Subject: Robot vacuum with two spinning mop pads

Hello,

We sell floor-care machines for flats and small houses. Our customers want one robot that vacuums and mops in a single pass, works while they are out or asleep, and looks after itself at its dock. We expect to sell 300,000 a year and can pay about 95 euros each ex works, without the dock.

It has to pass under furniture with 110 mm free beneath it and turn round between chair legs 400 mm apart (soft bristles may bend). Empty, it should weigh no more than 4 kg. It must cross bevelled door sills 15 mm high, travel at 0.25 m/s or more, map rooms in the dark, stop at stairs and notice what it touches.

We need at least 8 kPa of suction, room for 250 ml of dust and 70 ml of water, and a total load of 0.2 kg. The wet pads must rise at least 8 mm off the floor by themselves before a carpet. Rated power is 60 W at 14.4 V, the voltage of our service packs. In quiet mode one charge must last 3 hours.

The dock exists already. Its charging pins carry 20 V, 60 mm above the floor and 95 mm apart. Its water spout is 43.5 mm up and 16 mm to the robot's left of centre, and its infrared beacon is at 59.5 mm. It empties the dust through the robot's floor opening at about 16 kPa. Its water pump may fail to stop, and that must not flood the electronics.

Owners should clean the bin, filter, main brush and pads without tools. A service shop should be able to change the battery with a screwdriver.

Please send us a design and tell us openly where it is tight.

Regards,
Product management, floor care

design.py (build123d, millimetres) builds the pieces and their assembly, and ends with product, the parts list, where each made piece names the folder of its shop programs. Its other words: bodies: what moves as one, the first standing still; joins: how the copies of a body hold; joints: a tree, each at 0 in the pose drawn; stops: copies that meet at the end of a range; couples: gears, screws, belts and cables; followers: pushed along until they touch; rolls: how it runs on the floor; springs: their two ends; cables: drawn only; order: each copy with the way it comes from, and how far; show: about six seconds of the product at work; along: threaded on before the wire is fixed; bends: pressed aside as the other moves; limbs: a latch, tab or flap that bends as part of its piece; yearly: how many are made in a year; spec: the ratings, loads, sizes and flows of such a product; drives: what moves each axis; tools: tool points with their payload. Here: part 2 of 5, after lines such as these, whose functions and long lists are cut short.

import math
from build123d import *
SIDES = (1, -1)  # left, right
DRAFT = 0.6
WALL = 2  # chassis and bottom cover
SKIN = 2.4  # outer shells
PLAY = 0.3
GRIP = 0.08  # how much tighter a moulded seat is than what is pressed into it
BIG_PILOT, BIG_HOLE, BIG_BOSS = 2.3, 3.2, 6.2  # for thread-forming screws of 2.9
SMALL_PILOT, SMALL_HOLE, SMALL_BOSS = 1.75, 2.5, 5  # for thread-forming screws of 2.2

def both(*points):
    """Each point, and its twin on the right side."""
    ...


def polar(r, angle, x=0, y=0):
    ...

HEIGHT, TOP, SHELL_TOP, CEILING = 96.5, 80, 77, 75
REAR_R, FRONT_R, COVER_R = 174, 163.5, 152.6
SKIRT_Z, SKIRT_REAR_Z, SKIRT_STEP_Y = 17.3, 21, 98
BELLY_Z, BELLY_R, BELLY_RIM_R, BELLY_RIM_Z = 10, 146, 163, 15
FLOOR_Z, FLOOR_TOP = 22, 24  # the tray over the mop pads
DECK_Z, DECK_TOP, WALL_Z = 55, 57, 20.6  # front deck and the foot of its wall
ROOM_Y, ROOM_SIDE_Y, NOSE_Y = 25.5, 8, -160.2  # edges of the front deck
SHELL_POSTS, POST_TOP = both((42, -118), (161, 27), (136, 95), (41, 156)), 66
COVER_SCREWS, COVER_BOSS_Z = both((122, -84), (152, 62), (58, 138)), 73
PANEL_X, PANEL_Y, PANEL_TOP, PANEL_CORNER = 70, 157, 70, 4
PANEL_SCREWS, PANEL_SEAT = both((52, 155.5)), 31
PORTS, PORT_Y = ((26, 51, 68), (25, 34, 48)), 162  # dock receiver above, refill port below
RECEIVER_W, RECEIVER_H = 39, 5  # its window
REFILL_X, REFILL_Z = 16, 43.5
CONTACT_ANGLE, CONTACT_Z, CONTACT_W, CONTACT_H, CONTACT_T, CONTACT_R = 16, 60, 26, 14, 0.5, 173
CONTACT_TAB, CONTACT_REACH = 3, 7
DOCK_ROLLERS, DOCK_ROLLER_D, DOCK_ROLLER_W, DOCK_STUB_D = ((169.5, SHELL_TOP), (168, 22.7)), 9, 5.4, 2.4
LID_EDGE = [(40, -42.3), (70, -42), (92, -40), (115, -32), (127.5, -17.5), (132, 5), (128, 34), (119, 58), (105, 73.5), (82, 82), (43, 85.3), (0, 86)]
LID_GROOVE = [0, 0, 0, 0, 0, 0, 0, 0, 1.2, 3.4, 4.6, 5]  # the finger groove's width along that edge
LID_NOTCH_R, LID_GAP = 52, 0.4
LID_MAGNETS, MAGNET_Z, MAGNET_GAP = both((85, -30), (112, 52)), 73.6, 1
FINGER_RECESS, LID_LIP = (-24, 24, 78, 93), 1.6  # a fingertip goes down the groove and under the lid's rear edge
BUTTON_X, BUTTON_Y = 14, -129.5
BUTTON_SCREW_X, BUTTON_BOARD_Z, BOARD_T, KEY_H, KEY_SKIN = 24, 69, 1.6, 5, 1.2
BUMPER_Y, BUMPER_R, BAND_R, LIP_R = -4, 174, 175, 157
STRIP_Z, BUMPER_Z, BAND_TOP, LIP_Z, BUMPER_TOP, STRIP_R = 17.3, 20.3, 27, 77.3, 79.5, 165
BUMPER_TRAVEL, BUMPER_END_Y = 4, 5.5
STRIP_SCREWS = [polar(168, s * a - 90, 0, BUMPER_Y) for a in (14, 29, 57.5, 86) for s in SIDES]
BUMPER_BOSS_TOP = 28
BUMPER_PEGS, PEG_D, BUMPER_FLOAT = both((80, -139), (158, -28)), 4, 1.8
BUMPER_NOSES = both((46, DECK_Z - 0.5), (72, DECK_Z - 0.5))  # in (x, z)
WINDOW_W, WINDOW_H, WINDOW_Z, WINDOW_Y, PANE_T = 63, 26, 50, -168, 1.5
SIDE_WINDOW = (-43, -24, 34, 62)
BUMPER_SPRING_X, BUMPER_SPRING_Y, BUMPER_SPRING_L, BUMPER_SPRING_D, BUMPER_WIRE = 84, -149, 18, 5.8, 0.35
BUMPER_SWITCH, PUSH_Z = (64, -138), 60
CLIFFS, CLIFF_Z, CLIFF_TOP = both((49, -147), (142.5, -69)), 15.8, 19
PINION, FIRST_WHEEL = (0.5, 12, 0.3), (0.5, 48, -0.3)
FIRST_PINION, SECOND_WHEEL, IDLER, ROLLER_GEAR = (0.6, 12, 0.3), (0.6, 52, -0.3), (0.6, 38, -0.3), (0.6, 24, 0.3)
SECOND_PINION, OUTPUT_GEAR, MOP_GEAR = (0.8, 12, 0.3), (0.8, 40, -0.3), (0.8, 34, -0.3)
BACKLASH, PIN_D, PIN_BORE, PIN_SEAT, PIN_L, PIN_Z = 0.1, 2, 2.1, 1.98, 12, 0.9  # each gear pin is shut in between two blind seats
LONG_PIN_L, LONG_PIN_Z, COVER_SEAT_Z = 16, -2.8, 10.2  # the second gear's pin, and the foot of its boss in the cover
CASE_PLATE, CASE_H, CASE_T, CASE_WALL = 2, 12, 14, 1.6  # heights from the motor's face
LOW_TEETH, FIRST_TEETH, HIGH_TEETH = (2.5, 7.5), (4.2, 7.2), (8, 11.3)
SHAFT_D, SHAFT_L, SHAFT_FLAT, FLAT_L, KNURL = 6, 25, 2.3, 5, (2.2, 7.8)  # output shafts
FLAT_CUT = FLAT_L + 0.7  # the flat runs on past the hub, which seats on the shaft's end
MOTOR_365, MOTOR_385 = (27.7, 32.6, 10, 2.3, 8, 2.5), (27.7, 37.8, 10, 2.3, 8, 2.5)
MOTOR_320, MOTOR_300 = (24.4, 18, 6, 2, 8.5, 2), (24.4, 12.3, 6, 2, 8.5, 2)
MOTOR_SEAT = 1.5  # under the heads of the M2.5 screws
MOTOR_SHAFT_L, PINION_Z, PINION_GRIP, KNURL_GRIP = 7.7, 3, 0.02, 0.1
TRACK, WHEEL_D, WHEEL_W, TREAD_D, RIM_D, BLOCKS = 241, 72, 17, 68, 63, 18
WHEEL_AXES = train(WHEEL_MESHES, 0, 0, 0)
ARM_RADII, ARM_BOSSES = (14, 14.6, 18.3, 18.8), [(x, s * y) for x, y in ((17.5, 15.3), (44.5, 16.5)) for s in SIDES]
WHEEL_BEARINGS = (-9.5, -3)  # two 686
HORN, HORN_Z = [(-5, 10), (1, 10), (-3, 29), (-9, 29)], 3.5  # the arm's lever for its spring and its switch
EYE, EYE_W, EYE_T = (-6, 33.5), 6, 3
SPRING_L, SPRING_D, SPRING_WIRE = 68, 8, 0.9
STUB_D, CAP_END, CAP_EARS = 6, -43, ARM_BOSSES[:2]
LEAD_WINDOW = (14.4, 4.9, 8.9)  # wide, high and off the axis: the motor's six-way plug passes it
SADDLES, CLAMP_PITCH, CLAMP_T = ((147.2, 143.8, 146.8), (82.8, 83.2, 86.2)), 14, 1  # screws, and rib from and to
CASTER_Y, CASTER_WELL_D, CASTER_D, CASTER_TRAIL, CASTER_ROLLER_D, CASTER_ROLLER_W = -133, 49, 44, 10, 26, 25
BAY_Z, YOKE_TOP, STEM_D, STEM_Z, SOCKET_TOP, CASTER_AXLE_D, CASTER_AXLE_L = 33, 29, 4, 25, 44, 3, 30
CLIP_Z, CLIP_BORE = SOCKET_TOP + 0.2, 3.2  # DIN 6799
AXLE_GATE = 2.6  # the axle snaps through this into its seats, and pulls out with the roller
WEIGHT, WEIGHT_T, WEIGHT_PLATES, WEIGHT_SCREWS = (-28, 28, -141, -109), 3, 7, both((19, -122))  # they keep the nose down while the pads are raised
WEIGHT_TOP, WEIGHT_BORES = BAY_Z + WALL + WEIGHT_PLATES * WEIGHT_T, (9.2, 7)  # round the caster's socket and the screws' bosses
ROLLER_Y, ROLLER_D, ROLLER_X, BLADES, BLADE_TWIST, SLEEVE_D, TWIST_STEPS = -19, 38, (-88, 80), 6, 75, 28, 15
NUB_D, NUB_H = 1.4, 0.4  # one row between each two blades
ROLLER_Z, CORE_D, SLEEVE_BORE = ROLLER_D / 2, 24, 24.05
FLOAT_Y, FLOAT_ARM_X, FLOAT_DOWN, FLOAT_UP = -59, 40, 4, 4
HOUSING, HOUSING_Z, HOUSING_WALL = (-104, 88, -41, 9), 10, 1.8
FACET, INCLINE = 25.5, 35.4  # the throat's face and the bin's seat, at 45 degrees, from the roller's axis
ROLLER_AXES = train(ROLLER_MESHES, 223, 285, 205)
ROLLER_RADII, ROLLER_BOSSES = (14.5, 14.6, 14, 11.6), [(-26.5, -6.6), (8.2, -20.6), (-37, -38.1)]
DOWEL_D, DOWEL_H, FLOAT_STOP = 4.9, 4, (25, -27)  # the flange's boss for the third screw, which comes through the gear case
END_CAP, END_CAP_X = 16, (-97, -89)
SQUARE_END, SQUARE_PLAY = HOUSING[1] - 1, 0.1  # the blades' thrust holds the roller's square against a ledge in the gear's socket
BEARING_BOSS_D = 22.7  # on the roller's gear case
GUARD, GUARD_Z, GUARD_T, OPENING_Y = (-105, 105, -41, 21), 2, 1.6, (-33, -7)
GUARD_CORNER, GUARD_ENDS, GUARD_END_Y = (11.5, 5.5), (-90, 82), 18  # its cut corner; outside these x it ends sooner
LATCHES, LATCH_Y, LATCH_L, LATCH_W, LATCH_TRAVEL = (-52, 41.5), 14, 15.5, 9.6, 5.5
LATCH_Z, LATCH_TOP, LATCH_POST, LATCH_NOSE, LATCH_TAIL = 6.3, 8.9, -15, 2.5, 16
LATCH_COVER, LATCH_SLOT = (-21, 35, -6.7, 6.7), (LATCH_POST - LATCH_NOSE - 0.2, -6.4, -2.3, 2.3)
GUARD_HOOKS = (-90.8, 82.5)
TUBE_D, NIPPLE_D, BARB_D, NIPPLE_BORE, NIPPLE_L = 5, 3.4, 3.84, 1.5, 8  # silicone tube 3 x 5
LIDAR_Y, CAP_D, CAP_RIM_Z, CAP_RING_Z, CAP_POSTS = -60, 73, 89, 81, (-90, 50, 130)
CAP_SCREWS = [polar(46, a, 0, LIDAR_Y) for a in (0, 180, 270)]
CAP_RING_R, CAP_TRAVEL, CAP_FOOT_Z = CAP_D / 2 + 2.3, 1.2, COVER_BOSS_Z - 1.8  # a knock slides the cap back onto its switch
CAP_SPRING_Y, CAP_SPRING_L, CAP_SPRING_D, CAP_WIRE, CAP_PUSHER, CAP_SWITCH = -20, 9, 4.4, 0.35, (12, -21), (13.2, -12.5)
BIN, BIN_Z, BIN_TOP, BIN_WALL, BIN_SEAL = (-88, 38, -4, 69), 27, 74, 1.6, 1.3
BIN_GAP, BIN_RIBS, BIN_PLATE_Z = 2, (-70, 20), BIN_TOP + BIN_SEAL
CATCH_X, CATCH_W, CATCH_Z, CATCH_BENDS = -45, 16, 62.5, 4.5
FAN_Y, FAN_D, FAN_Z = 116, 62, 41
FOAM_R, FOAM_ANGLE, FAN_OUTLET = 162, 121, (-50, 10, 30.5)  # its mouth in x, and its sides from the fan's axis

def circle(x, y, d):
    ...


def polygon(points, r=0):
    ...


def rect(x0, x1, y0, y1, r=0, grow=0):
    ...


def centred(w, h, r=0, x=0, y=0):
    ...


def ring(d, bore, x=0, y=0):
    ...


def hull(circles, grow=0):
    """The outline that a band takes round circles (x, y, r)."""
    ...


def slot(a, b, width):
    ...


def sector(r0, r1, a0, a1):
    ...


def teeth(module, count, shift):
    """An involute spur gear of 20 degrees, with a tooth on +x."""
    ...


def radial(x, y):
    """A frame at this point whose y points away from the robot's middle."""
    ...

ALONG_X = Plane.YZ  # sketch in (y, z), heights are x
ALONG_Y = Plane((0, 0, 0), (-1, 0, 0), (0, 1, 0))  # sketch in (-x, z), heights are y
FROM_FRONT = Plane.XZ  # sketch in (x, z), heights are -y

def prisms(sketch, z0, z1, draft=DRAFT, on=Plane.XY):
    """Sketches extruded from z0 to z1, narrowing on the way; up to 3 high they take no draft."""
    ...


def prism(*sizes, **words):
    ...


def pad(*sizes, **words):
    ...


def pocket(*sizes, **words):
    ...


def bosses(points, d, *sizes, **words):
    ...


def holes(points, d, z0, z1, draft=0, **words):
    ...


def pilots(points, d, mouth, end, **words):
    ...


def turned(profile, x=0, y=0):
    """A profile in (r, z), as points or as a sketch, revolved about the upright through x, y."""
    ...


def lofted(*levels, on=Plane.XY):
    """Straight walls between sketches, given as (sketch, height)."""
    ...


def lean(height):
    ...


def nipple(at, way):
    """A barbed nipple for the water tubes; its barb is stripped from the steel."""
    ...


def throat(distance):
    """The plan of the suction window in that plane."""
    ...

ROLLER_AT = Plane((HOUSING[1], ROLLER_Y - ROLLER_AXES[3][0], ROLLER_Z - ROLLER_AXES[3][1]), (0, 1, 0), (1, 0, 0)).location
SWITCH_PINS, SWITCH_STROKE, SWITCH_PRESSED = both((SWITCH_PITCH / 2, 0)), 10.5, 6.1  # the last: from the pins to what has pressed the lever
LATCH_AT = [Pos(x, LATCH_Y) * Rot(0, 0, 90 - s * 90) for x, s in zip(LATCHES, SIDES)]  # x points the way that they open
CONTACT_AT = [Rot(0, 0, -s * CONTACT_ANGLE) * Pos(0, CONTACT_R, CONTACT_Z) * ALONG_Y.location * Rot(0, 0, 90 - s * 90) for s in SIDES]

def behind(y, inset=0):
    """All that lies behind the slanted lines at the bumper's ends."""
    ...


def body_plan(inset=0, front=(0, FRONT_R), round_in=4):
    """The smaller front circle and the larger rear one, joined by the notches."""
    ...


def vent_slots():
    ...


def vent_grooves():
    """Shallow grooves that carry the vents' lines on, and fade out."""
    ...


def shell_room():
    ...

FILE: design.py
def make_upper_shell():
    buttons = both((BUTTON_X, BUTTON_Y))
    spacers = both((BUTTON_SCREW_X, BUTTON_Y))
    with BuildPart() as shell:
        pad(body_plan(), SKIRT_Z, SHELL_TOP)
        add(shell_room(), mode=Mode.SUBTRACT)
        pocket(rect(-180, 180, -180, ROOM_SIDE_Y + 0.8), SKIRT_Z, DECK_TOP + 0.2)
        pocket(rect(-180, 180, SKIRT_STEP_Y - 9, 180), SKIRT_Z, SKIRT_REAR_Z)
        pocket(rect(-BUMPER_SPRING_X - 8, BUMPER_SPRING_X + 8, -180, -120), DECK_TOP, PANEL_TOP)
        pocket(rect(-170, -150, *SIDE_WINDOW[:2], 0, 2), DECK_TOP, PANEL_TOP - 3)
        opening = prism(rect(-PANEL_X, PANEL_X, 140, 180, 0, 0.8), SKIRT_Z, PANEL_TOP + PLAY)
        add(opening.fillet(PANEL_CORNER + 0.2, opening.edges().group_by(Axis.Z)[-1].filter_by(Axis.Y)), mode=Mode.SUBTRACT)
        pocket(vent_slots(), 150 + 10, 130, 0, on=ALONG_Y)
        add(vent_grooves(), mode=Mode.SUBTRACT)

        # The deck under the top cover
        bosses(SHELL_POSTS, BIG_BOSS, CEILING, POST_TOP)
        pilots(SHELL_POSTS, BIG_PILOT, POST_TOP, CEILING)
        bosses(COVER_SCREWS, 9, CEILING, COVER_BOSS_Z - WALL)
        holes(COVER_SCREWS, SMALL_BOSS + 0.6, SHELL_TOP, COVER_BOSS_Z, DRAFT)
        holes(COVER_SCREWS, SMALL_HOLE, COVER_BOSS_Z, COVER_BOSS_Z - WALL)
        bosses(LID_MAGNETS, 11, CEILING, MAGNET_Z - 3.5)
        holes(LID_MAGNETS, 8.6, SHELL_TOP, MAGNET_Z, DRAFT)
        holes(LID_MAGNETS, 6.1, MAGNET_Z, MAGNET_Z - 2)
        bosses(spacers, SMALL_BOSS, CEILING, BUTTON_BOARD_Z + BOARD_T)
        pilots(spacers, SMALL_PILOT, BUTTON_BOARD_Z + BOARD_T, SHELL_TOP - 1)
        pocket([slot((x, y), (x, y + 4), 8) for x, y in buttons] + [circle(0, BUTTON_Y, SMALL_BOSS + 1)], CEILING, SHELL_TOP)  # for the keys, their lamps and the panel's stem
        bosses(CAP_SCREWS, 9, CEILING, COVER_BOSS_Z + 0.15)  # the lidar cap's feet slide under these
        holes(CAP_SCREWS, SMALL_BOSS + 0.5, SHELL_TOP, COVER_BOSS_Z, DRAFT)
        seat = CAP_SPRING_Y + CAP_SPRING_L
        pad(rect(-4, 4, seat - 4, seat + 1.6) - rect(-2.4, 2.4, seat - 9, seat), CEILING, CAP_FOOT_Z - 1.6)  # for the cap's spring
        pad(rect(*FINGER_RECESS, 3, 1.6), CEILING, CEILING - 1.8)
        pocket(rect(*FINGER_RECESS, 3), SHELL_TOP, CEILING)
        pad(rect(FAN_OUTLET[0] + 2, FAN_OUTLET[0] + 3.7, FAN_Y + FAN_OUTLET[1] - 0.4, FAN_Y + FAN_OUTLET[2] + 0.4), CEILING, FAN_Z + 20.3)  # shuts the exhaust over the fan's outlet
        holes([(0, LIDAR_Y)], 2 * (CAP_RING_R + CAP_TRAVEL + 0.4), CEILING, SHELL_TOP)
        pocket(rect(BIN[0] - 1.4, BIN[1] + 1.4, BIN[2] - 3, BIN[3] + 6, 3) + centred(CATCH_W + 7, 14, 2, CATCH_X, BIN[2]), CEILING, SHELL_TOP)
        y, z = DOCK_ROLLERS[0]
        pocket(rect(-3, 3, y - 5, 180), SHELL_TOP, z - 5)
        holes([(y, z)], DOCK_STUB_D + 0.25, -5.6, 5.6, on=ALONG_X)
    return shell.part


def lid_plan(grow=0, groove=0):
    """The lid's edge without its notch; groove widens it by the finger groove."""
    through = lambda half: Edge.make_spline(half + [(-x, y) for x, y in half[-2::-1]], [(1, 0), (1, 0)])
    edge = through(LID_EDGE)
    ways = [edge.tangent_at(Vector(p)) for p in LID_EDGE]
    edge = through([(x + w.Y * (grow + groove * g), y - w.X * (grow + groove * g)) for (x, y), w, g in zip(LID_EDGE, ways, LID_GROOVE)])
    return Face(Wire([edge, Edge.make_line(edge @ 1, edge @ 0)]))


def button_plan(grow=0):
    corners = [(33 + grow, -135 - grow), (28.5 + grow, -121 + grow), (-28.5 - grow, -121 + grow), (-33 - grow, -135 - grow)]
    face = Face(Wire([*Wire.make_polygon(corners, close=False).edges(), Edge.make_three_point_arc(corners[3], (0, -138.6 - grow), corners[0])]))
    return face.fillet_2d(4 + grow, face.vertices())


def make_top_cover():
    inset = lean(SHELL_TOP - SKIRT_Z)
    outline = lambda more: body_plan(inset + more, (BUMPER_Y, COVER_R + inset), 10 + more)
    with BuildPart() as cover:
        pad(outline(0), SHELL_TOP, TOP)
        fillet(cover.edges().group_by(Axis.Z)[-1], 2.6)
        pocket(outline(3) - rect(-34, 34, 158, 180), SHELL_TOP, TOP - SKIN)
        opening = lofted((lid_plan(LID_GAP, 0.85), SHELL_TOP), (lid_plan(LID_GAP, 1.05), TOP + 0.1))
        add(opening - prism(circle(0, LIDAR_Y, 2 * (LID_NOTCH_R - LID_GAP)), 70, 90, 0), mode=Mode.SUBTRACT)
        r = CAP_RING_R + CAP_TRAVEL
        add(turned([(0, SHELL_TOP), (r, SHELL_TOP), (r, TOP - 0.7), (r + 5, TOP + 0.1), (0, TOP + 0.1)], 0, LIDAR_Y), mode=Mode.SUBTRACT)
        pocket(button_plan(0.2), SHELL_TOP, TOP)
        add(lofted((rect(-24, 24, 168, 180), TOP - 1.2), (rect(-33, 33, 159, 180), TOP + 0.1)), mode=Mode.SUBTRACT)  # lead-in for the dock
        y, z = DOCK_ROLLERS[0]
        pocket(rect(-3, 3, y - 5, 180), SHELL_TOP, TOP)
        holes([(y, z)], DOCK_STUB_D + 0.25, -5.6, 5.6, on=ALONG_X)
        for points, foot in ((COVER_SCREWS, COVER_BOSS_Z), (CAP_SCREWS, CAP_FOOT_Z - 0.1)):  # the cap slides on the longer ones
            bosses(points, SMALL_BOSS, TOP - SKIN, foot)
            pilots(points, SMALL_PILOT, foot, TOP - 1.8)
    return cover.part


def make_bin_lid():
    outline = lambda grow: lid_plan(grow) - circle(0, LIDAR_Y, 2 * (LID_NOTCH_R - grow))
    with BuildPart() as lid:
        pad(outline(0), SHELL_TOP, TOP)
        pocket(outline(-2), SHELL_TOP, TOP - SKIN)
        pocket(rect(*FINGER_RECESS[:2], FINGER_RECESS[2] + 2, FINGER_RECESS[3], 2), SHELL_TOP, TOP - LID_LIP)
        bosses(LID_MAGNETS, 8.2, TOP - SKIN, MAGNET_Z + MAGNET_GAP)
        holes(LID_MAGNETS, 6.1, MAGNET_Z + MAGNET_GAP, MAGNET_Z + MAGNET_GAP + 2)
        pad([rect(x - 0.7, x + 0.7, 5, 60) for x in BIN_RIBS], TOP - SKIN, BIN_PLATE_Z + BIN_WALL + 0.1)  # they keep the bin on its seals
    return lid.part


def make_button_panel():
    """A plate on one stem: a finger bends either end down onto its key."""
    stem, board = [(0, BUTTON_Y)], BUTTON_BOARD_Z + BOARD_T
    with BuildPart() as panel:
        pad(button_plan(), TOP - KEY_SKIN, TOP)
        bosses(stem, 4.6, TOP - KEY_SKIN, board)
        pilots(stem, SMALL_PILOT, board, TOP - KEY_SKIN)
        bosses(both((BUTTON_X, BUTTON_Y)), 2, TOP - KEY_SKIN, board + KEY_H + 0.25)  # plungers
    return panel.part


def bumper_recess(grow=0):
    levels = [(centred(WINDOW_W + 1 + 2 * grow, WINDOW_H + 1 + 2 * grow, 4 + grow, 0, WINDOW_Z), -WINDOW_Y - grow),
              (centred(108 + 2 * grow, 31 + 2 * grow, 7 + grow, 0, WINDOW_Z - 0.5), 169.6 - grow), (centred(116 + 2 * grow, 35 + 2 * grow, 8 + grow, 0, WINDOW_Z - 1), 180)]
    return lofted(*levels, on=FROM_FRONT)


def side_window(grow=0):
    return rect(*SIDE_WINDOW, 2.5, grow)


def bumper_room():
    """The bumper's inside; behind the middle it flares, so that the inner slide draws out."""
    def section(flare):
        r = BUMPER_R - SKIN + flare
        face = polygon([(-r, BUMPER_Z), (r, BUMPER_Z), *both((r - lean(LIP_Z - BUMPER_Z), LIP_Z + flare))])
        return face.fillet_2d(3, face.vertices().group_by(Axis.Y)[-1])

    front = Solid.revolve(Plane.XZ * (section(0) & rect(-180, 0, 0, 90)).faces()[0], 180, Axis.Z)
    return Pos(0, BUMPER_Y) * (front + lofted((section(0), 0), (section(lean(40)), 40), on=ALONG_Y))

def make_bumper():
    top_r = BUMPER_R - lean(BUMPER_TOP - BUMPER_Z)
    outer = polygon([(0, BUMPER_Z), (BUMPER_R, BUMPER_Z), (top_r, BUMPER_TOP), (0, BUMPER_TOP)])
    outer = turned(outer.fillet_2d(5.5, [v for v in outer.vertices() if v.X > 0 and v.Y > 70]), 0, BUMPER_Y)
    band = turned([(170, BUMPER_Z), (BAND_R, BUMPER_Z), (BAND_R - 0.1, BAND_TOP), (BUMPER_R - 0.5, BAND_TOP + 1.8), (170, BAND_TOP + 1.8)], 0, BUMPER_Y)
    with BuildPart() as bumper:
        add(outer)
        add(band)
        add(bumper_room() - bumper_recess(1.8), mode=Mode.SUBTRACT)
        add(turned([(0, LIP_Z - 1), (LIP_R, LIP_Z - 1), (LIP_R, BUMPER_TOP - 0.8), (LIP_R + 0.8, BUMPER_TOP), (0, BUMPER_TOP)], 0, BUMPER_Y), mode=Mode.SUBTRACT)
        pocket(behind(BUMPER_END_Y - 0.7), BUMPER_TOP + 1, BUMPER_Z - 1)
        add(bumper_recess(), mode=Mode.SUBTRACT)
        pocket(centred(WINDOW_W - 1, WINDOW_H - 1, 3, 0, WINDOW_Z), -WINDOW_Y + 1, -WINDOW_Y - 2, on=FROM_FRONT)
        pocket(side_window(), -176, -160, on=ALONG_X)
        # Screw bosses, spring seats, the pushers of the switches, and the noses that take a knock to the deck's edge
        add([prism(circle(*p, 4.8) + radial(*p) * rect(-0.8, 0.8, 0, 4.4), BUMPER_BOSS_TOP, BUMPER_Z) for p in STRIP_SCREWS])
        pilots(STRIP_SCREWS, SMALL_PILOT, BUMPER_Z, BUMPER_BOSS_TOP - 1.2)
        seats, pushers = both((BUMPER_SPRING_X, PUSH_Z)), both((BUMPER_SWITCH[0] - 5, PUSH_Z))
        stubs = prisms([centred(7, 1.6, 0, *p) + centred(1.6, 7, 0, *p) for p in seats], 160, -BUMPER_SPRING_Y, on=FROM_FRONT)
        stubs += prisms([circle(*p, 3) for p in seats], 160, -BUMPER_SPRING_Y - 4, on=FROM_FRONT)
        stubs += prisms([centred(7, 2, 0, *p) + centred(2, 5, 0, *p) for p in pushers], 170, -BUMPER_SWITCH[1] + SWITCH_PRESSED + BUMPER_TRAVEL, on=FROM_FRONT)
        deck = prism(circle(0, -BUMPER_TRAVEL, 2 * (FRONT_R - lean(DECK_Z - WALL_Z))), 40, 70, 0)
        stubs += [nose - deck for nose in prisms([centred(2.2, 5, 0, *p) for p in BUMPER_NOSES], 170, 140, on=FROM_FRONT)]
        add([(stub & prism(circle(0, BUMPER_Y, 2 * (BUMPER_R - 1.5)), 40, 70, 0)) - bumper_recess(0.9) for stub in stubs])
    return bumper.part


def make_bumper_strip():
    profile = [(STRIP_R, STRIP_Z), (BAND_R - 2, STRIP_Z), (BAND_R - 0.6, STRIP_Z + 1.5), (BAND_R - 0.6, BUMPER_Z), (STRIP_R, BUMPER_Z)]
    r = PEG_D / 2 + 0.15
    windows = [[(x, y, r), *[(x + s * BUMPER_FLOAT, y - BUMPER_TRAVEL - 0.3, r) for s in SIDES]] for x, y in BUMPER_PEGS]  # each narrows onto its peg as the springs return the bumper
    roots = [[(*polar(169, math.degrees(math.atan2(y - BUMPER_Y, x)) + a, 0, BUMPER_Y), -1) for a in (-3.5, 3.5)] for x, y in BUMPER_PEGS]
    with BuildPart() as strip:
        add(turned(profile, 0, BUMPER_Y))
        pocket(behind(BUMPER_END_Y - 0.5), STRIP_Z, BUMPER_Z)
        pad([hull(window + root, 3) for window, root in zip(windows, roots)], STRIP_Z, BUMPER_Z)  # tabs that ride under the chassis wall
        pocket([hull(window) for window in windows], STRIP_Z, BUMPER_Z)
        pocket([radial(*p) * rect(-15, 15, 0, 9.5) for p in CLIFFS[2:]], STRIP_Z, BUMPER_Z)
        holes(STRIP_SCREWS, 4.6, STRIP_Z, STRIP_Z + 1.8)
        holes(STRIP_SCREWS, SMALL_HOLE, STRIP_Z, BUMPER_Z)
    return strip.part


def make_front_window():
    with BuildPart() as pane:
        pad(centred(WINDOW_W + 3, WINDOW_H + 2.4, 4), 0, PANE_T)
        pad(centred(WINDOW_W - 1.4, WINDOW_H - 1.4, 2.8), PANE_T, PANE_T + 2)
        add(lofted((centred(WINDOW_W - 5.4, WINDOW_H - 5.4, 1.4), PANE_T), (centred(WINDOW_W - 4, WINDOW_H - 4, 1.8), PANE_T + 2)), mode=Mode.SUBTRACT)  # the glass lies behind a frame
    return pane.part


def make_side_window():
    skin = lambda depth: turned([(0, BUMPER_Z), (BUMPER_R - depth, BUMPER_Z), (BUMPER_R - depth - lean(50), BUMPER_Z + 50), (0, BUMPER_Z + 50)], 0, BUMPER_Y)
    with BuildPart() as pane:
        add(prism(side_window(-0.15), -176, -160, on=ALONG_X) & skin(0.8) - skin(SKIN + 0.5))
        add(prism(side_window(1.6), -160, -176, on=ALONG_X) & skin(SKIN + 0.02) - skin(SKIN + 1.1))  # flange behind the wall
    return pane.part


def port(half, z0, z1, grow=0):
    return lofted((rect(-half + 4, half - 4, z0 + 1.5, z1 - 1.5, 2, grow), PORT_Y - grow), (rect(-half, half, z0, z1, 2, grow), 175), on=ALONG_Y)


def roller_scoop(grow=0):
    """The hollow over the lower guide roller."""
    return lofted((rect(-4.4, 4.4, 10, 29.4, 1, grow), REAR_R - 1.5 - grow), (rect(-6.6, 6.6, 10, 31.6, 1, grow), REAR_R + 0.4), on=ALONG_Y)


def make_rear_panel():
    skin = lambda depth: turned([(0, SKIRT_Z), (REAR_R - depth, SKIRT_Z), (REAR_R - depth - lean(60), SKIRT_Z + 60), (0, SKIRT_Z + 60)])
    outline = rect(-PANEL_X, PANEL_X, SKIRT_REAR_Z, PANEL_TOP)
    outline = outline.fillet_2d(PANEL_CORNER, outline.vertices().group_by(Axis.Y)[-1])
    tab_y = PANEL_SCREWS[0][1]
    slack = lean(167 - tab_y)
    y, z = DOCK_ROLLERS[1]
    with BuildPart() as panel:
        add(prism(outline, PANEL_Y, 180, on=ALONG_Y) & skin(0) - skin(SKIN))
        # Tabs for two upright screws, and ribs that take the dock's push to the shell's posts
        tabs = [rect(x - 5.4, x + 5.4, PANEL_SEAT - slack, PANEL_SEAT + 6) - rect(x - 3.8, x + 3.8, PANEL_SEAT + 2 + slack, 50) for x, _ in PANEL_SCREWS]
        inside = [port(*p, 1.6) for p in PORTS] + prisms(tabs, 167, tab_y - 4, on=ALONG_Y)
        inside += prisms([centred(1.4, 6, 0, x, 47) for x, _ in SHELL_POSTS[-2:]], 169, SHELL_POSTS[-1][1] + 5.2, on=ALONG_Y)
        inside.append(roller_scoop(1.4) & prism(rect(-20, 20, SKIRT_REAR_Z + 3.2, 50), 160, 180, on=ALONG_Y))
        inside += prisms([rect(s * 3.2, s * 6, FLOOR_TOP + 0.1, FLOOR_TOP + 1.7) for s in SIDES], 173, y - 3, on=ALONG_Y)  # these trap the lower guide roller
        add([solid & skin(1) for solid in inside])
        add([*[port(*p) for p in PORTS], roller_scoop()], mode=Mode.SUBTRACT)
        holes(PANEL_SCREWS, BIG_HOLE, PANEL_SEAT - 1, PANEL_SEAT + 3)
        add(nipple((REFILL_X, PORT_Y - 1.6, REFILL_Z), (0, -1, 0)))  # for the refill tube
        pilots([(-REFILL_X, REFILL_Z)], NIPPLE_BORE + 0.1, PORT_Y + 1, PORT_Y - 1.6 - NIPPLE_L, on=ALONG_Y)
        pocket(centred(RECEIVER_W, RECEIVER_H, 1, 0, sum(PORTS[0][1:]) / 2), PORT_Y - 2, PORT_Y + 1, on=ALONG_Y)  # for the dock receiver
        pocket(rect(-3, 3, 10, z + 5), 176, 170, on=ALONG_Y)
        add([at * lofted((centred(CONTACT_W + 0.2, CONTACT_H + 0.2, 2), 0), (centred(CONTACT_W + 1.4, CONTACT_H + 0.4, 2), 2)) for at in CONTACT_AT], mode=Mode.SUBTRACT)
        pocket([centred(2.4, 4, 0, (at * Pos(-CONTACT_W / 2 + 0.6, 0)).position.X * -1, CONTACT_Z) for at in CONTACT_AT], 170, 155, on=ALONG_Y)  # for the contacts' tabs
    return panel.part


def make_contact():
    t, tab, reach = CONTACT_T, CONTACT_TAB, CONTACT_REACH
    with BuildPart() as contact:
        pad(centred(CONTACT_W, CONTACT_H, 2), 0, t)
        pocket(rect(-CONTACT_W / 2 - 1, -CONTACT_W / 2 + 2, -tab / 2 - 1, tab / 2 + 1), 0, t)
        # Solder tab, bent to run straight forward
        root, angle = -CONTACT_W / 2 + 2, 90 - CONTACT_ANGLE
        bend = Pos(root, -t) * sector(t, 2 * t, 90, 90 + angle)
        leg = Pos(root, -t) * Rot(0, 0, angle) * rect(-reach, 0, t, 2 * t)
        pad(bend + leg, -tab / 2, tab / 2, on=Plane.XZ)
    return contact.part


def make_dock_roller():
    r, w, s = DOCK_ROLLER_D / 2, DOCK_ROLLER_W / 2, DOCK_STUB_D / 2
    with BuildPart() as roller:
        add(turned([(0, -5.3), (s, -5.3), (s, -0.9), (r - 1.4, -0.9), (r - 1.3, -w), (r - 0.2, -w), (r, 0), (r - 0.2, w), (r - 1.3, w), (r - 1.4, 0.9), (s, 0.9), (s, 5.3), (0, 5.3)]))
    return roller.part


def make_lidar_cap():
    r, low = CAP_D / 2, CAP_FOOT_Z
    crown = polygon([(0, CAP_RIM_Z), (r, CAP_RIM_Z), (r - 0.8, HEIGHT), (0, HEIGHT)])
    feet, pusher, seat = [(x, y - LIDAR_Y) for x, y in CAP_SCREWS], (CAP_PUSHER[0], CAP_PUSHER[1] - LIDAR_Y), CAP_SPRING_Y - LIDAR_Y
    with BuildPart() as cap:
        add(turned(crown.fillet_2d(2.5, [v for v in crown.vertices() if v.X > 0 and v.Y > 95])))
        add(turned([(0, CAP_RIM_Z), (r - 2, CAP_RIM_Z), (r - 2.6, HEIGHT - 3), (r - 3.6, HEIGHT - 2), (0, HEIGHT - 2)]), mode=Mode.SUBTRACT)
        add(turned([(r + 0.6, low), (CAP_RING_R, low), (CAP_RING_R - 0.2, CAP_RING_Z - 1), (r + 1.4, CAP_RING_Z), (r + 0.5, CAP_RING_Z)]))
        web = turned([(r - 1.6, low), (r + 1, low), (r + 0.9, CAP_RING_Z), (r, CAP_RIM_Z), (r - 2, CAP_RIM_Z)])
        add([web & prism(Rot(0, 0, a) * rect(20, 45, -w, w), CAP_RIM_Z, low) for a, w in zip(CAP_POSTS, (2.4, 4, 4))])
        # Feet that slide on the cover's bosses, the seat and peg of the spring, and the finger that works the switch
        plates = [slot((x, y - CAP_TRAVEL / 2), (0.8 * x, 0.8 * y), 11.4) for x, y in feet] + [slot(pusher, (0.8 * pusher[0], 0.8 * pusher[1]), 6)]
        pad([plate - circle(0, 0, CAP_D + 2) for plate in [*plates, rect(-3.5, 3.5, r, seat) + rect(-1.4, 1.4, r, seat + 4)]], low, COVER_BOSS_Z)
        pocket([slot((x, y - 0.2), (x, y - CAP_TRAVEL + 0.2), SMALL_BOSS + 0.3) for x, y in feet], low, COVER_BOSS_Z)
        tip, neck = DECK_TOP + 1.2, DECK_TOP + 2.7  # the point leads the finger past the lever as the shell goes on
        add(turned([(0, low), (1.6, low), (1.6 - lean(low - neck), neck), (0.7, tip), (0, tip)], *pusher))
    return cap.part


def make_cap_spring():
    return coil(CAP_SPRING_D, CAP_WIRE, CAP_SPRING_L)


# Gears and gear cases
def make_pinion(bore=MOTOR_365[3] - PINION_GRIP):
    """It is pressed on while an anvil backs the rear end of the motor's shaft."""
    with BuildPart() as pinion:
        pad(teeth(*PINION) - circle(0, 0, bore), PINION_Z, MOTOR_SHAFT_L, 0)
    return pinion.part


def make_brush_pinion():
    return make_pinion(MOTOR_320[3] - KNURL_GRIP)


def make_first_gear():
    with BuildPart() as gear:
        pad(teeth(*FIRST_WHEEL), *FIRST_TEETH, 0)
        pad(teeth(*FIRST_PINION), FIRST_TEETH[1], HIGH_TEETH[1] + 0.2, 0)
        pocket(ring(19.4, 5), FIRST_TEETH[0], FIRST_TEETH[0] + 1.2)
        bosses([(0, 0)], 4.6, FIRST_TEETH[0] - 0.2, CASE_H - 0.2, 0)
        holes([(0, 0)], PIN_BORE, 0, CASE_H)
    return gear.part


def make_second_gear():
    with BuildPart() as gear:
        pad(teeth(*SECOND_WHEEL), *HIGH_TEETH, 0)
        pad(teeth(*SECOND_PINION), LOW_TEETH[0], HIGH_TEETH[0], 0)
        holes([(0, 0)], 25.6, HIGH_TEETH[1], COVER_SEAT_Z - 0.4)
        bosses([(0, 0)], 5, CASE_PLATE + 0.2, COVER_SEAT_Z - 0.2, 0)
        holes([(0, 0)], PIN_BORE, 0, CASE_H)
    return gear.part


def make_output_gear():
    with BuildPart() as gear:
        pad(teeth(*OUTPUT_GEAR), *LOW_TEETH, 0)
        pocket(ring(24.6, 11), LOW_TEETH[1], LOW_TEETH[1] - 1.3)
        pocket(ring(24.6, 11), LOW_TEETH[0], LOW_TEETH[0] + 1.3)
        bosses([(0, 0)], 8.2, *KNURL, 0)
        holes([(0, 0)], SHAFT_D - 0.06, *KNURL)
    return gear.part


def make_output_shaft():
    """The gear's end lies on z = 0; the knurl is pressed into the gear, the flat drives the hub."""
    r = SHAFT_D / 2
    with BuildPart() as shaft:
        add(turned([(0, 0), (r - 0.4, 0), (r, 0.4), (r, SHAFT_L - 0.4), (r - 0.4, SHAFT_L), (1.5, SHAFT_L), (1.5, SHAFT_L - 7), (1.25, SHAFT_L - 7), (1.25, SHAFT_L - 9), (0, SHAFT_L - 9.75)]))
        pocket(rect(SHAFT_FLAT, 4, -4, 4), SHAFT_L, SHAFT_L - FLAT_CUT, 0)
    return shaft.part


def flatted(play):
    return circle(0, 0, SHAFT_D + play) & rect(-4, SHAFT_FLAT + play / 2, -4, 4)


def case_plan(axes, radii, screws, inset=0):
    return hull([(*p, r) for p, r in zip(axes, radii)] + [(*p, SMALL_BOSS / 2) for p in screws], -inset)


def case_features(axes, radii, screws, motor, across=90, long_pin=True):
    """What all gear cases share: the cup, its screw bosses, the motor's seat and the seats of two pins."""
    pad(case_plan(axes, radii, screws), CASE_H, 0)
    pocket(case_plan(axes, radii, screws, CASE_WALL), CASE_H, CASE_PLATE)
    bosses(screws, SMALL_BOSS - 0.3, CASE_PLATE, CASE_H)
    bosses([axes[1]], 5, CASE_PLATE, FIRST_TEETH[0] - 0.4)
    pilots(screws, SMALL_PILOT, CASE_H, 5.9)
    pilots(screws, SMALL_PILOT, 0, 5)
    holes([axes[0]], motor[2] + 0.1, 0, CASE_PLATE)
    ends = [polar(s * motor[4], across) for s in SIDES]
    holes(ends, motor[5] + 0.3, 0, CASE_PLATE)
    if motor[5] > 2:
        pocket(slot(*ends, 5.4), MOTOR_SEAT, CASE_PLATE)
    holes(axes[1:3], PIN_SEAT, PIN_Z, CASE_H)
    if long_pin:
        bosses([axes[2]], 5.4, 0, LONG_PIN_Z - 1.2)
        holes([axes[2]], PIN_SEAT, LONG_PIN_Z, CASE_H)


def cover_features(axes, radii, screws, long_pin=True):
    """What all covers share: the plate, a spigot that finds the cup's wall where the gears leave room, and the pins' seats."""
    wall = case_plan(axes, radii, screws, CASE_WALL + 0.08)
    spigot = wall - hull([(*p, r) for p, r in zip(axes, radii)], -CASE_WALL - 1.4) & hull([(*p, r) for p, r in zip(axes, radii)], -CASE_WALL + 0.1)
    spigot -= [circle(*axes[2], 2 * radii[2] + 1), *[circle(*p, SMALL_BOSS + 7) for p in screws]]
    pad(case_plan(axes, radii, screws), CASE_H, CASE_T)
    pad([arc for arc in spigot.faces() if arc.area > 6], CASE_H, CASE_H - 1.5)
    if long_pin:
        bosses([axes[2]], 5, CASE_H, COVER_SEAT_Z)
    holes(axes[1:3], PIN_D + 0.06, COVER_SEAT_Z, LONG_PIN_Z + LONG_PIN_L + 0.2)
    holes(screws, SMALL_HOLE, CASE_H, CASE_T)
    holes(screws, 5.6, CASE_T - 1, CASE_T)


# Wheels
def make_left_gear_arm():
    axle, low = [WHEEL_AXES[3]], WHEEL_BEARINGS[0]
    with BuildPart() as arm:
        case_features(WHEEL_AXES, ARM_RADII, ARM_BOSSES, MOTOR_365)
        bosses(axle, 17.4, 0, low)
        holes(axle, 11, low, CASE_PLATE)
        for z in WHEEL_BEARINGS:
            holes(axle, 13 - GRIP, z, z + 5)  # ball bearing 686
        add(prism(polygon(HORN, 0.5), CASE_H, HORN_Z) - prism(case_plan(WHEEL_AXES, ARM_RADII, ARM_BOSSES, 0.8), CASE_H, 0))
        pocket(slot((-3.9, 19), (-5.3, 25.5), 2.4), CASE_H, HORN_Z + 2)
        pad(centred(EYE_W, 10, 1, EYE[0], EYE[1] - 1), CASE_H, CASE_H - EYE_T)
        holes([EYE], 2, CASE_H, CASE_H - EYE_T)  # for the spring's hook
    return arm.part


def make_right_gear_arm():
    with BuildPart() as arm:
        add(make_left_gear_arm().mirror(Plane.XZ))
    return arm.part


def make_arm_cover():
    with BuildPart() as cover:
        cover_features(WHEEL_AXES, ARM_RADII, ARM_BOSSES)
        bosses([(0, 0)], STUB_D, CASE_T, CASE_T + 4.5, 0)  # outer pivot
        pad([circle(0, 0, STUB_D), *[Rot(0, 0, s * a) * rect(0, r, -0.7, 0.7) for a, r in ((41, 19.5), (130, 11.5)) for s in SIDES]], CASE_H, CASE_H - 3)  # ribs behind the pivot
        holes([(0, 0)], 2.6, CASE_H - 3, CASE_T + 3, DRAFT)
    return cover.part


def make_motor_cap():
    """It is screwed to the arm, finds the can at its far end, and carries the inner pivot; the lead leaves outside the encoder's magnet."""
    r, floor = MOTOR_365[0] / 2 + 0.05, CAP_END + 2
    mouth = r + lean(MOTOR_365[1] - 5.5)
    w, h, off = LEAD_WINDOW
    with BuildPart() as cap:
        bosses([(0, 0)], 2 * mouth + 3.2, 0, CAP_END)
        pad([slot((0.6 * x, 0.6 * y), (x, y), 6) for x, y in CAP_EARS], 0, -2)
        holes([(0, 0)], 2 * mouth, 0, floor, DRAFT)
        bosses([(0, 0)], STUB_D, CAP_END, CAP_END - 5, 0)
        holes([(0, 0)], 2.6, floor, CAP_END - 3.5, DRAFT)
        pocket([centred(w, h, 1, 0, s * off) for s in SIDES], floor, CAP_END)
        holes(CAP_EARS, SMALL_HOLE, 0, -2)
    return cap.part


def make_pivot_clamp():
    with BuildPart() as clamp:
        pad(slot((0, -CLAMP_PITCH / 2), (0, CLAMP_PITCH / 2), 6), 0, CLAMP_T)
        holes([(0, s * CLAMP_PITCH / 2) for s in SIDES], SMALL_HOLE, 0, CLAMP_T)
    return clamp.part


def make_wheel_hub():
    """Its flat face lies on z = 0; it is dished round the arm's bearings."""
    r, seat = RIM_D / 2, 2.5
    with BuildPart() as hub:
        add(turned([(0, 0), (r, 0), (r + lean(WHEEL_W), WHEEL_W), (r - 2 + lean(WHEEL_W), WHEEL_W), (r - 2, 2.5), (5.6, 2.5), (5.5, seat + FLAT_L - 0.5), (4, seat + FLAT_L + 0.5), (0, seat + FLAT_L + 0.5)]))
        pad([Rot(0, 0, 60 * k + 30) * rect(5, r - 1.5, -0.7, 0.7) for k in range(6)], 2.5, 6.5)
        pocket(flatted(0.1), seat, seat + FLAT_L + 0.5, 0)
        holes([(0, 0)], BIG_HOLE, 0, seat)
        holes([(0, 0)], 6.4, 0, 1.2)
    return hub.part


def make_tyre():
    pitch = 360 / BLOCKS
    with BuildPart() as tyre:
        pad(circle(0, 0, TREAD_D), 0, WHEEL_W, 0)
        for row, z in enumerate((0, WHEEL_W)):
            pad([sector(TREAD_D / 2 - 1, WHEEL_D / 2, (k + row / 2 - 0.27) * pitch, (k + row / 2 + 0.27) * pitch) for k in range(BLOCKS)], WHEEL_W / 2, z, 0)
        add(turned([(0, 0), (RIM_D / 2, 0), (RIM_D / 2 + lean(WHEEL_W), WHEEL_W), (0, WHEEL_W)]), mode=Mode.SUBTRACT)
    return tyre.part


def coil(d, wire, length):
    with BuildPart() as spring:
        pad(ring(d, d - 2 * wire), 0, length, 0)
    return spring.part


def make_wheel_spring():
    # Its loops, through the horn's eye and round the post, lie within this length
    return coil(SPRING_D, SPRING_WIRE, SPRING_L)


def make_bumper_spring():
    return coil(BUMPER_SPRING_D, BUMPER_WIRE, BUMPER_SPRING_L)


# Caster
def axle_seats():
    """Two keyholes, open to the floor."""
    z, r = CASTER_ROLLER_D / 2, CASTER_AXLE_D / 2
    mouth = polygon([(CASTER_TRAIL + s * w, h) for s, w, h in ((1, AXLE_GATE / 2, z), (-1, AXLE_GATE / 2, z), (-1, AXLE_GATE / 2, z - 1.4), (-1, r + 1.4, z - 6), (1, r + 1.4, z - 6), (1, AXLE_GATE / 2, z - 1.4))])
    return prism(circle(CASTER_TRAIL, z, 2 * r) + mouth, -20, 20, 0, on=ALONG_X) & prism(centred(CASTER_AXLE_L + 0.7, 30, 0, 0, CASTER_TRAIL), z - 6, z + 3)


def make_caster_yoke():
    r, w, z = CASTER_D / 2, CASTER_ROLLER_W / 2 + 0.6, CASTER_ROLLER_D / 2
    bowl = lambda t: turned(Face(Wire([Edge.make_three_point_arc((0, 5.5 + t), (13 - t / 2, 8.5 + t * 0.9), (r - 0.3 - t, 19)), *Wire.make_polygon([(r - 0.3 - t, 19), (r - t, YOKE_TOP), (0, YOKE_TOP), (0, 5.5 + t)], close=False).edges()])))
    front = CASTER_TRAIL - z - 1.4
    arch = lambda t: Face(Wire([Edge.make_three_point_arc((w + t, front + 3 - t), (0, front - t), (-w - t, front + 3 - t)), *Wire.make_polygon([(-w - t, front + 3 - t), (-w - t, 30), (w + t, 30), (w + t, front + 3 - t)], close=False).edges()]))
    house = lambda t: prism(arch(t), 3, 2 * z + 1 + t)
    with BuildPart() as yoke:
        add(bowl(0))
        pad([rect(s * (w - 2), s * (CASTER_AXLE_L / 2 + 1.8), CASTER_TRAIL - 5, CASTER_TRAIL + 3.2, 1) for s in SIDES], z + 8, z - 2.6)  # cheeks for the axle
        add(bowl(1.8) - house(2) - prism(centred(60, 7, 0, 0, CASTER_TRAIL), 3, z + 3.2), mode=Mode.SUBTRACT)
        add(house(0), mode=Mode.SUBTRACT)
        bosses([(0, 0)], 8, 2 * z + 1, STEM_Z)
        bosses([(0, 0)], 8, YOKE_TOP, BAY_Z - 0.8)
        holes([(0, 0)], STEM_D - GRIP, STEM_Z, BAY_Z)
        add(axle_seats(), mode=Mode.SUBTRACT)
    return yoke.part


def make_caster_roller():
    r, w = CASTER_ROLLER_D / 2, CASTER_ROLLER_W / 2
    with BuildPart() as roller:
        add(turned(Face(Wire([Edge.make_three_point_arc((r - 2.6, -w), (r, 0), (r - 2.6, w)), *Wire.make_polygon([(r - 2.6, w), (0, w), (0, -w), (r - 2.6, -w)], close=False).edges()]))))
        for s in SIDES:
            pocket(ring(2 * r - 7.4, 7.2), s * w, s * 1.1)
            holes([(0, 0)], 3.45, s * w, 0, DRAFT)
    return roller.part


def make_caster_axle():
    r = CASTER_AXLE_D / 2
    with BuildPart() as axle:
        add(turned([(0, 0), (r - 0.3, 0), (r, 0.3), (r, CASTER_AXLE_L - 0.3), (r - 0.3, CASTER_AXLE_L), (0, CASTER_AXLE_L)]))
    return axle.part


def make_caster_stem():
    r, groove = STEM_D / 2, CLIP_Z - STEM_Z
    with BuildPart() as stem:
        add(turned([(0, 0), (r - 0.3, 0), (r, 0.3), (r, groove), (CLIP_BORE / 2, groove), (CLIP_BORE / 2, groove + 0.65), (r, groove + 0.65), (r, groove + 1.7), (r - 0.3, groove + 2), (0, groove + 2)]))
    return stem.part


def make_weight_plate():
    with BuildPart() as plate:
        pad(rect(*WEIGHT, 3), 0, WEIGHT_T)
        pocket(slot((0, CASTER_Y), (0, WEIGHT[2] - 1), WEIGHT_BORES[0]), 0, WEIGHT_T)
        holes(WEIGHT_SCREWS, WEIGHT_BORES[1], 0, WEIGHT_T)
    return plate.part


# Roller
def cut_corner(inset):
    """What lies outside the slanted front right corner of the guard and the housing."""
    (x, y), (long, deep) = (GUARD[0], GUARD[2] + inset * math.hypot(*GUARD_CORNER) / GUARD_CORNER[0]), GUARD_CORNER
    return polygon([(x - long, y + 2 * deep), (x - long, y - deep), (x + 2 * long, y - deep)])


def chamber(grow):
    """The roller's chamber: round in front, with the throat's slanted face behind."""
    x0, x1, y0, y1 = HOUSING
    r, face = ROLLER_D / 2 + 1, FACET - HOUSING_WALL
    corner = lambda y: (y, ROLLER_Z + (face - 1) * math.sqrt(2) - (y - ROLLER_Y), 1)
    section = hull([(ROLLER_Y, ROLLER_Z, r), corner(-10), corner(y1 - 2), (y1 - 2, 0, 1), (y0 + 2, 0, 1)], grow)
    outline = rect(x0, x1, y0 - 0.1, y1, 0, grow - HOUSING_WALL) - cut_corner(HOUSING_WALL - grow + 0.4)
    return prism(outline, HOUSING_Z, 50) & prism(section, x0 - 1, x1 + 1, 0, on=ALONG_X)


def roller_screws():
    return [tuple((ROLLER_AT * Pos(*p)).position)[1:] for p in ROLLER_BOSSES]


def make_roller_housing():
    x0, x1, y0, y1 = HOUSING
    w, rest = END_CAP / 2 + 0.1, BELLY_Z + WALL + (GUARD[2] - 1.5 - FLOAT_Y) * math.tan(math.radians(FLOAT_DOWN))
    stop = ROLLER_Z + (DECK_Z - ROLLER_Z - (FLOAT_STOP[1] + 1 - FLOAT_Y) * math.sin(math.radians(FLOAT_UP))) / math.cos(math.radians(FLOAT_UP))
    with BuildPart() as housing:
        add(chamber(HOUSING_WALL))
        flange = polygon([(y0 + 1, HOUSING_Z), (18, HOUSING_Z), (17, 34), (0, 37), (-17, 49), (-26, 49), (y0 + 3, 25)], 2)  # for the gear case
        add(prism(flange, x1 - 4, x1, 0, on=ALONG_X) & prism(rect(x1 - 2.6, x1 + 5, -60, 60), HOUSING_Z, 60))
        add(chamber(0) & prism(rect(x0, x1 - 2.3, -60, 60), HOUSING_Z, 60), mode=Mode.SUBTRACT)
        pocket(rect(x1, x1 + 5, -60, 60), 0, 60, 0)
        pad(rect(x0, x1, y1 - 0.5, GUARD[3]) & guard_plan(), HOUSING_Z, HOUSING_Z + 2)
        pocket([at * rect(LATCH_POST - 0.2, LATCH_SLOT[1], -2.6, 2.6) for at in LATCH_AT], HOUSING_Z, HOUSING_Z + 2)
        pocket(throat(FACET - 1), 20, 50)
        seat = rect(x0 + 1, END_CAP_X[1], ROLLER_Y - w, ROLLER_Y + w, 0)
        ribs = prisms([rect(x0 + 1, END_CAP_X[0] + 3.4, ROLLER_Y + s * (w - 0.2), ROLLER_Y + s * (w + 1.8)) for s in SIDES], 46, HOUSING_Z + 2)
        ribs += prisms(rect(END_CAP_X[0] + 1, END_CAP_X[0] + 3, ROLLER_Y - w - 1, ROLLER_Y + w + 1), 46, ROLLER_Z + w)
        add([rib & chamber(1) for rib in ribs])
        pocket(seat, HOUSING_Z, ROLLER_Z + w)
        for s in SIDES:
            arm = hull([(FLOAT_Y, ROLLER_Z, 4.5), (y0 - 1.5, rest + 1, 1), (y0 + 3, rest + 1, 1), (y0 + 5, 29, 1)])
            add((prism(arm, s * (FLOAT_ARM_X - 3), s * (FLOAT_ARM_X + 3), 0, on=ALONG_X) & prism(centred(3, 60, 0, s * FLOAT_ARM_X, -50), HOUSING_Z, 40)) - chamber(1))
        for s in SIDES:
            bosses([(FLOAT_Y, ROLLER_Z)], STUB_D, s * FLOAT_ARM_X, s * (FLOAT_ARM_X - 5.5), 0, on=ALONG_X)
        add(prism(centred(10, 2, 0, *FLOAT_STOP), ROLLER_Z + 10, stop) - chamber(1))  # meets the deck when the roller floats up
        holes([(ROLLER_Y, ROLLER_Z)], BEARING_BOSS_D + 0.2, x1 - 4, x1, on=ALONG_X)
        holes(roller_screws()[:2], SMALL_HOLE, x1 - 3, x1, on=ALONG_X)
        bosses(roller_screws()[2:], DOWEL_D, x1, x1 + DOWEL_H - 0.1, on=ALONG_X)
        pilots(roller_screws()[2:], SMALL_PILOT, x1 + DOWEL_H, x1 - 3, on=ALONG_X)
        pocket([rect(x - 2.3, x + 2.3, HOUSING_Z + 3, HOUSING_Z + 6) for x in GUARD_HOOKS], -y0 + 1, -y0 - 2, on=FROM_FRONT)
    return housing.part

def make_roller_case():
    output = [ROLLER_AXES[3]]
    with BuildPart() as case:
        case_features(ROLLER_AXES, ROLLER_RADII, ROLLER_BOSSES, MOTOR_385, 133, long_pin=False)
        (x, y), (u, v) = ROLLER_BOSSES[2], ROLLER_AXES[3]
        pad(slot((x, y), (1.3 * x - 0.3 * u, 1.3 * y - 0.3 * v), DOWEL_D + 3.4) & case_plan(ROLLER_AXES, ROLLER_RADII, ROLLER_BOSSES, 0.8), CASE_PLATE, DOWEL_H + 1.8)
        pocket(slot((x, y), (1.3 * x - 0.3 * u, 1.3 * y - 0.3 * v), DOWEL_D + 0.2), 0, DOWEL_H)  # for the housing's boss
        holes([(x, y)], SMALL_HOLE, CASE_H, DOWEL_H, DRAFT)
        bosses([ROLLER_AXES[2]], 4.6, CASE_PLATE, HIGH_TEETH[0] - 0.3)
        holes([ROLLER_AXES[2]], PIN_SEAT, PIN_Z, CASE_H)
        bosses(output, BEARING_BOSS_D, 0, -5)
        holes(output, 19 - GRIP, -5, 0)  # ball bearing 6800
        holes(output, 16.6, 0, CASE_PLATE)
    return case.part


def make_roller_cover():
    with BuildPart() as cover:
        cover_features(ROLLER_AXES, ROLLER_RADII, ROLLER_BOSSES, long_pin=False)
        bosses([ROLLER_AXES[3]], 5, CASE_T, CASE_T + 2.5)
        holes([ROLLER_AXES[3]], PIN_SEAT, CASE_H, CASE_T + 1.5)
    return cover.part


def make_idler():
    with BuildPart() as gear:
        pad(teeth(*IDLER), *HIGH_TEETH, 0)
        pocket(ring(17, 5.6), HIGH_TEETH[1], HIGH_TEETH[1] - 1.3)
        bosses([(0, 0)], 5, HIGH_TEETH[0] - 0.1, CASE_H - 0.2, 0)
        holes([(0, 0)], PIN_BORE, 0, CASE_H)
    return gear.part


def make_roller_gear():
    ledge = SQUARE_END + SQUARE_PLAY - HOUSING[1]
    with BuildPart() as gear:
        pad(teeth(*ROLLER_GEAR), HIGH_TEETH[1], HIGH_TEETH[1] - 3.1, 0.6)
        add(turned([(0, -5), (4.7, -5), (5 + GRIP / 2, -4.7), (5 + GRIP / 2, 0), (5.6, 0), (5.7, HIGH_TEETH[1] - 3.1), (2.5, HIGH_TEETH[1] - 3.1), (2.5, CASE_H - 0.2), (0, CASE_H - 0.2)]))
        pocket(centred(5.3, 5.3, 0.4), -5, ledge)
        holes([(0, 0)], 4, ledge, 2)
        pocket(ring(8.6, 5), CASE_H - 0.2, 6.5)
        holes([(0, 0)], PIN_BORE, 5, CASE_H)
    return gear.part


def make_roller_core():
    """Along x: a cross of ribs between discs, a journal at the idle end and a square at the drive."""
    x0, x1 = ROLLER_X
    r = CORE_D / 2
    stations = [x0 + 1.2 + k * (x1 - x0 - 2.4) / 8 for k in range(9)]
    with BuildPart() as core:
        for s in SIDES:
            web = rect(x0 + 1, x1 - 1, -1.1, 1.1).fuse(*[centred(2.4, 30, 0, x) for x in stations])
            add(prism(web, 0, s * (r + 1)) & prism(circle(0, 0, CORE_D), x0 - 1, x1 + 1, 0, on=ALONG_X))
        add(prism(rect(x0 + 1, x1 - 1, -r, r), -1, 1) & prism(circle(0, 0, CORE_D), x0, x1, 0, on=ALONG_X))
        bosses([(0, 0)], 3.9, x0 + 1, END_CAP_X[0] + 2, 0, on=ALONG_X)
        pad(Rot(0, 0, 45) * centred(4.9, 4.9, 0.5), x1 - 1, SQUARE_END, 0, on=ALONG_X)
    return core.part


def make_roller_sleeve():
    length, r = ROLLER_X[1] - ROLLER_X[0], SLEEVE_D / 2
    edges = []
    for k in range(BLADES):
        a = 360 * k / BLADES
        blade = [polar(r, a - 4), polar(ROLLER_D / 2, a - 15.5), polar(ROLLER_D / 2, a - 12), polar(r, a + 6)]  # it trails
        edges += [*Wire.make_polygon(blade, close=False).edges(), Edge.make_three_point_arc(blade[3], polar(r, a + 30), polar(r, a + 360 / BLADES - 4))]
    with BuildPart() as sleeve:
        step = Solid.extrude_linear_with_rotation(Face(Wire(edges)), (0, 0, 0), (0, 0, length / TWIST_STEPS), BLADE_TWIST / TWIST_STEPS)
        nub = Pos(r, 0, length / TWIST_STEPS / 2) * Rot(0, 90, 0) * turned([(0, -0.3), (NUB_D / 2 + 0.3, -0.3), (NUB_D / 2 - NUB_H, NUB_H), (0, NUB_H)])
        step = step.fuse(*[Rot(0, 0, 360 * (k + 0.5) / BLADES) * nub for k in range(BLADES)])
        add([Pos(0, 0, k * length / TWIST_STEPS) * Rot(0, 0, k * BLADE_TWIST / TWIST_STEPS) * step for k in range(TWIST_STEPS)])
        holes([(0, 0)], SLEEVE_BORE, 0, length)
    return sleeve.part


def make_end_cap():
    length = END_CAP_X[1] - END_CAP_X[0]
    with BuildPart() as cap:
        pad(centred(END_CAP - 0.2, END_CAP - 0.2, 2), length, 0)
        pocket(centred(END_CAP - 3.2, END_CAP - 3.2, 1) - circle(0, 0, 10.4), length, 1.5)
        holes([(0, 0)], 7 - GRIP, length - 4, length)  # sintered bush 4 x 7
        holes([(0, 0)], 5.4, 1.5, length - 4)
    return cap.part


def guard_plan(inset=0):
    x0, x1, y0, y1 = GUARD
    (left, right), (long, deep) = GUARD_ENDS, GUARD_CORNER
    end = GUARD_END_Y - inset
    face = polygon([(x0 + inset, y0 + deep + 0.63 * inset), (x0 + long + 0.23 * inset, y0 + inset), (x1 - inset, y0 + inset), (x1 - inset, end),
                    (right - inset, end), (right - inset, y1 - inset), (left + inset, y1 - inset), (left + inset, end), (x0 + inset, end)])
    return face.fillet_2d(2.5, [v for v in face.vertices() if v.Y < 0 or abs(v.X) > 95])


def guard_ramp(inset=0):
    """All that lies behind the ramp that lifts the guard over a sill; it runs from the belly down to the opening."""
    run = OPENING_Y[0] - 1 - GUARD[2]
    shift = inset * math.hypot(run, HOUSING_Z - GUARD_Z) / (HOUSING_Z - GUARD_Z)
    foot, head = (GUARD[2] + 1.25 * run + shift, 1.25 * GUARD_Z - 0.25 * HOUSING_Z), (GUARD[2] - run + shift, 2 * HOUSING_Z - GUARD_Z)
    return prism(polygon([foot, (30, foot[1]), (30, head[1]), head]), -110, 110, 0, on=ALONG_X)


def latch_windows():
    return prisms([at * rect(-LATCH_L / 2 - 0.12, LATCH_L / 2 + LATCH_TRAVEL + 0.12, -LATCH_W / 2 - 0.25, LATCH_W / 2 + 0.25) for at in LATCH_AT], GUARD_Z, LATCH_Z + 1)


def latch_rebates():
    return prisms([at * rect(*LATCH_COVER[:2], -7.5, 7.5, 0, 0.15) for at in LATCH_AT], HOUSING_Z, HOUSING_Z - 1)
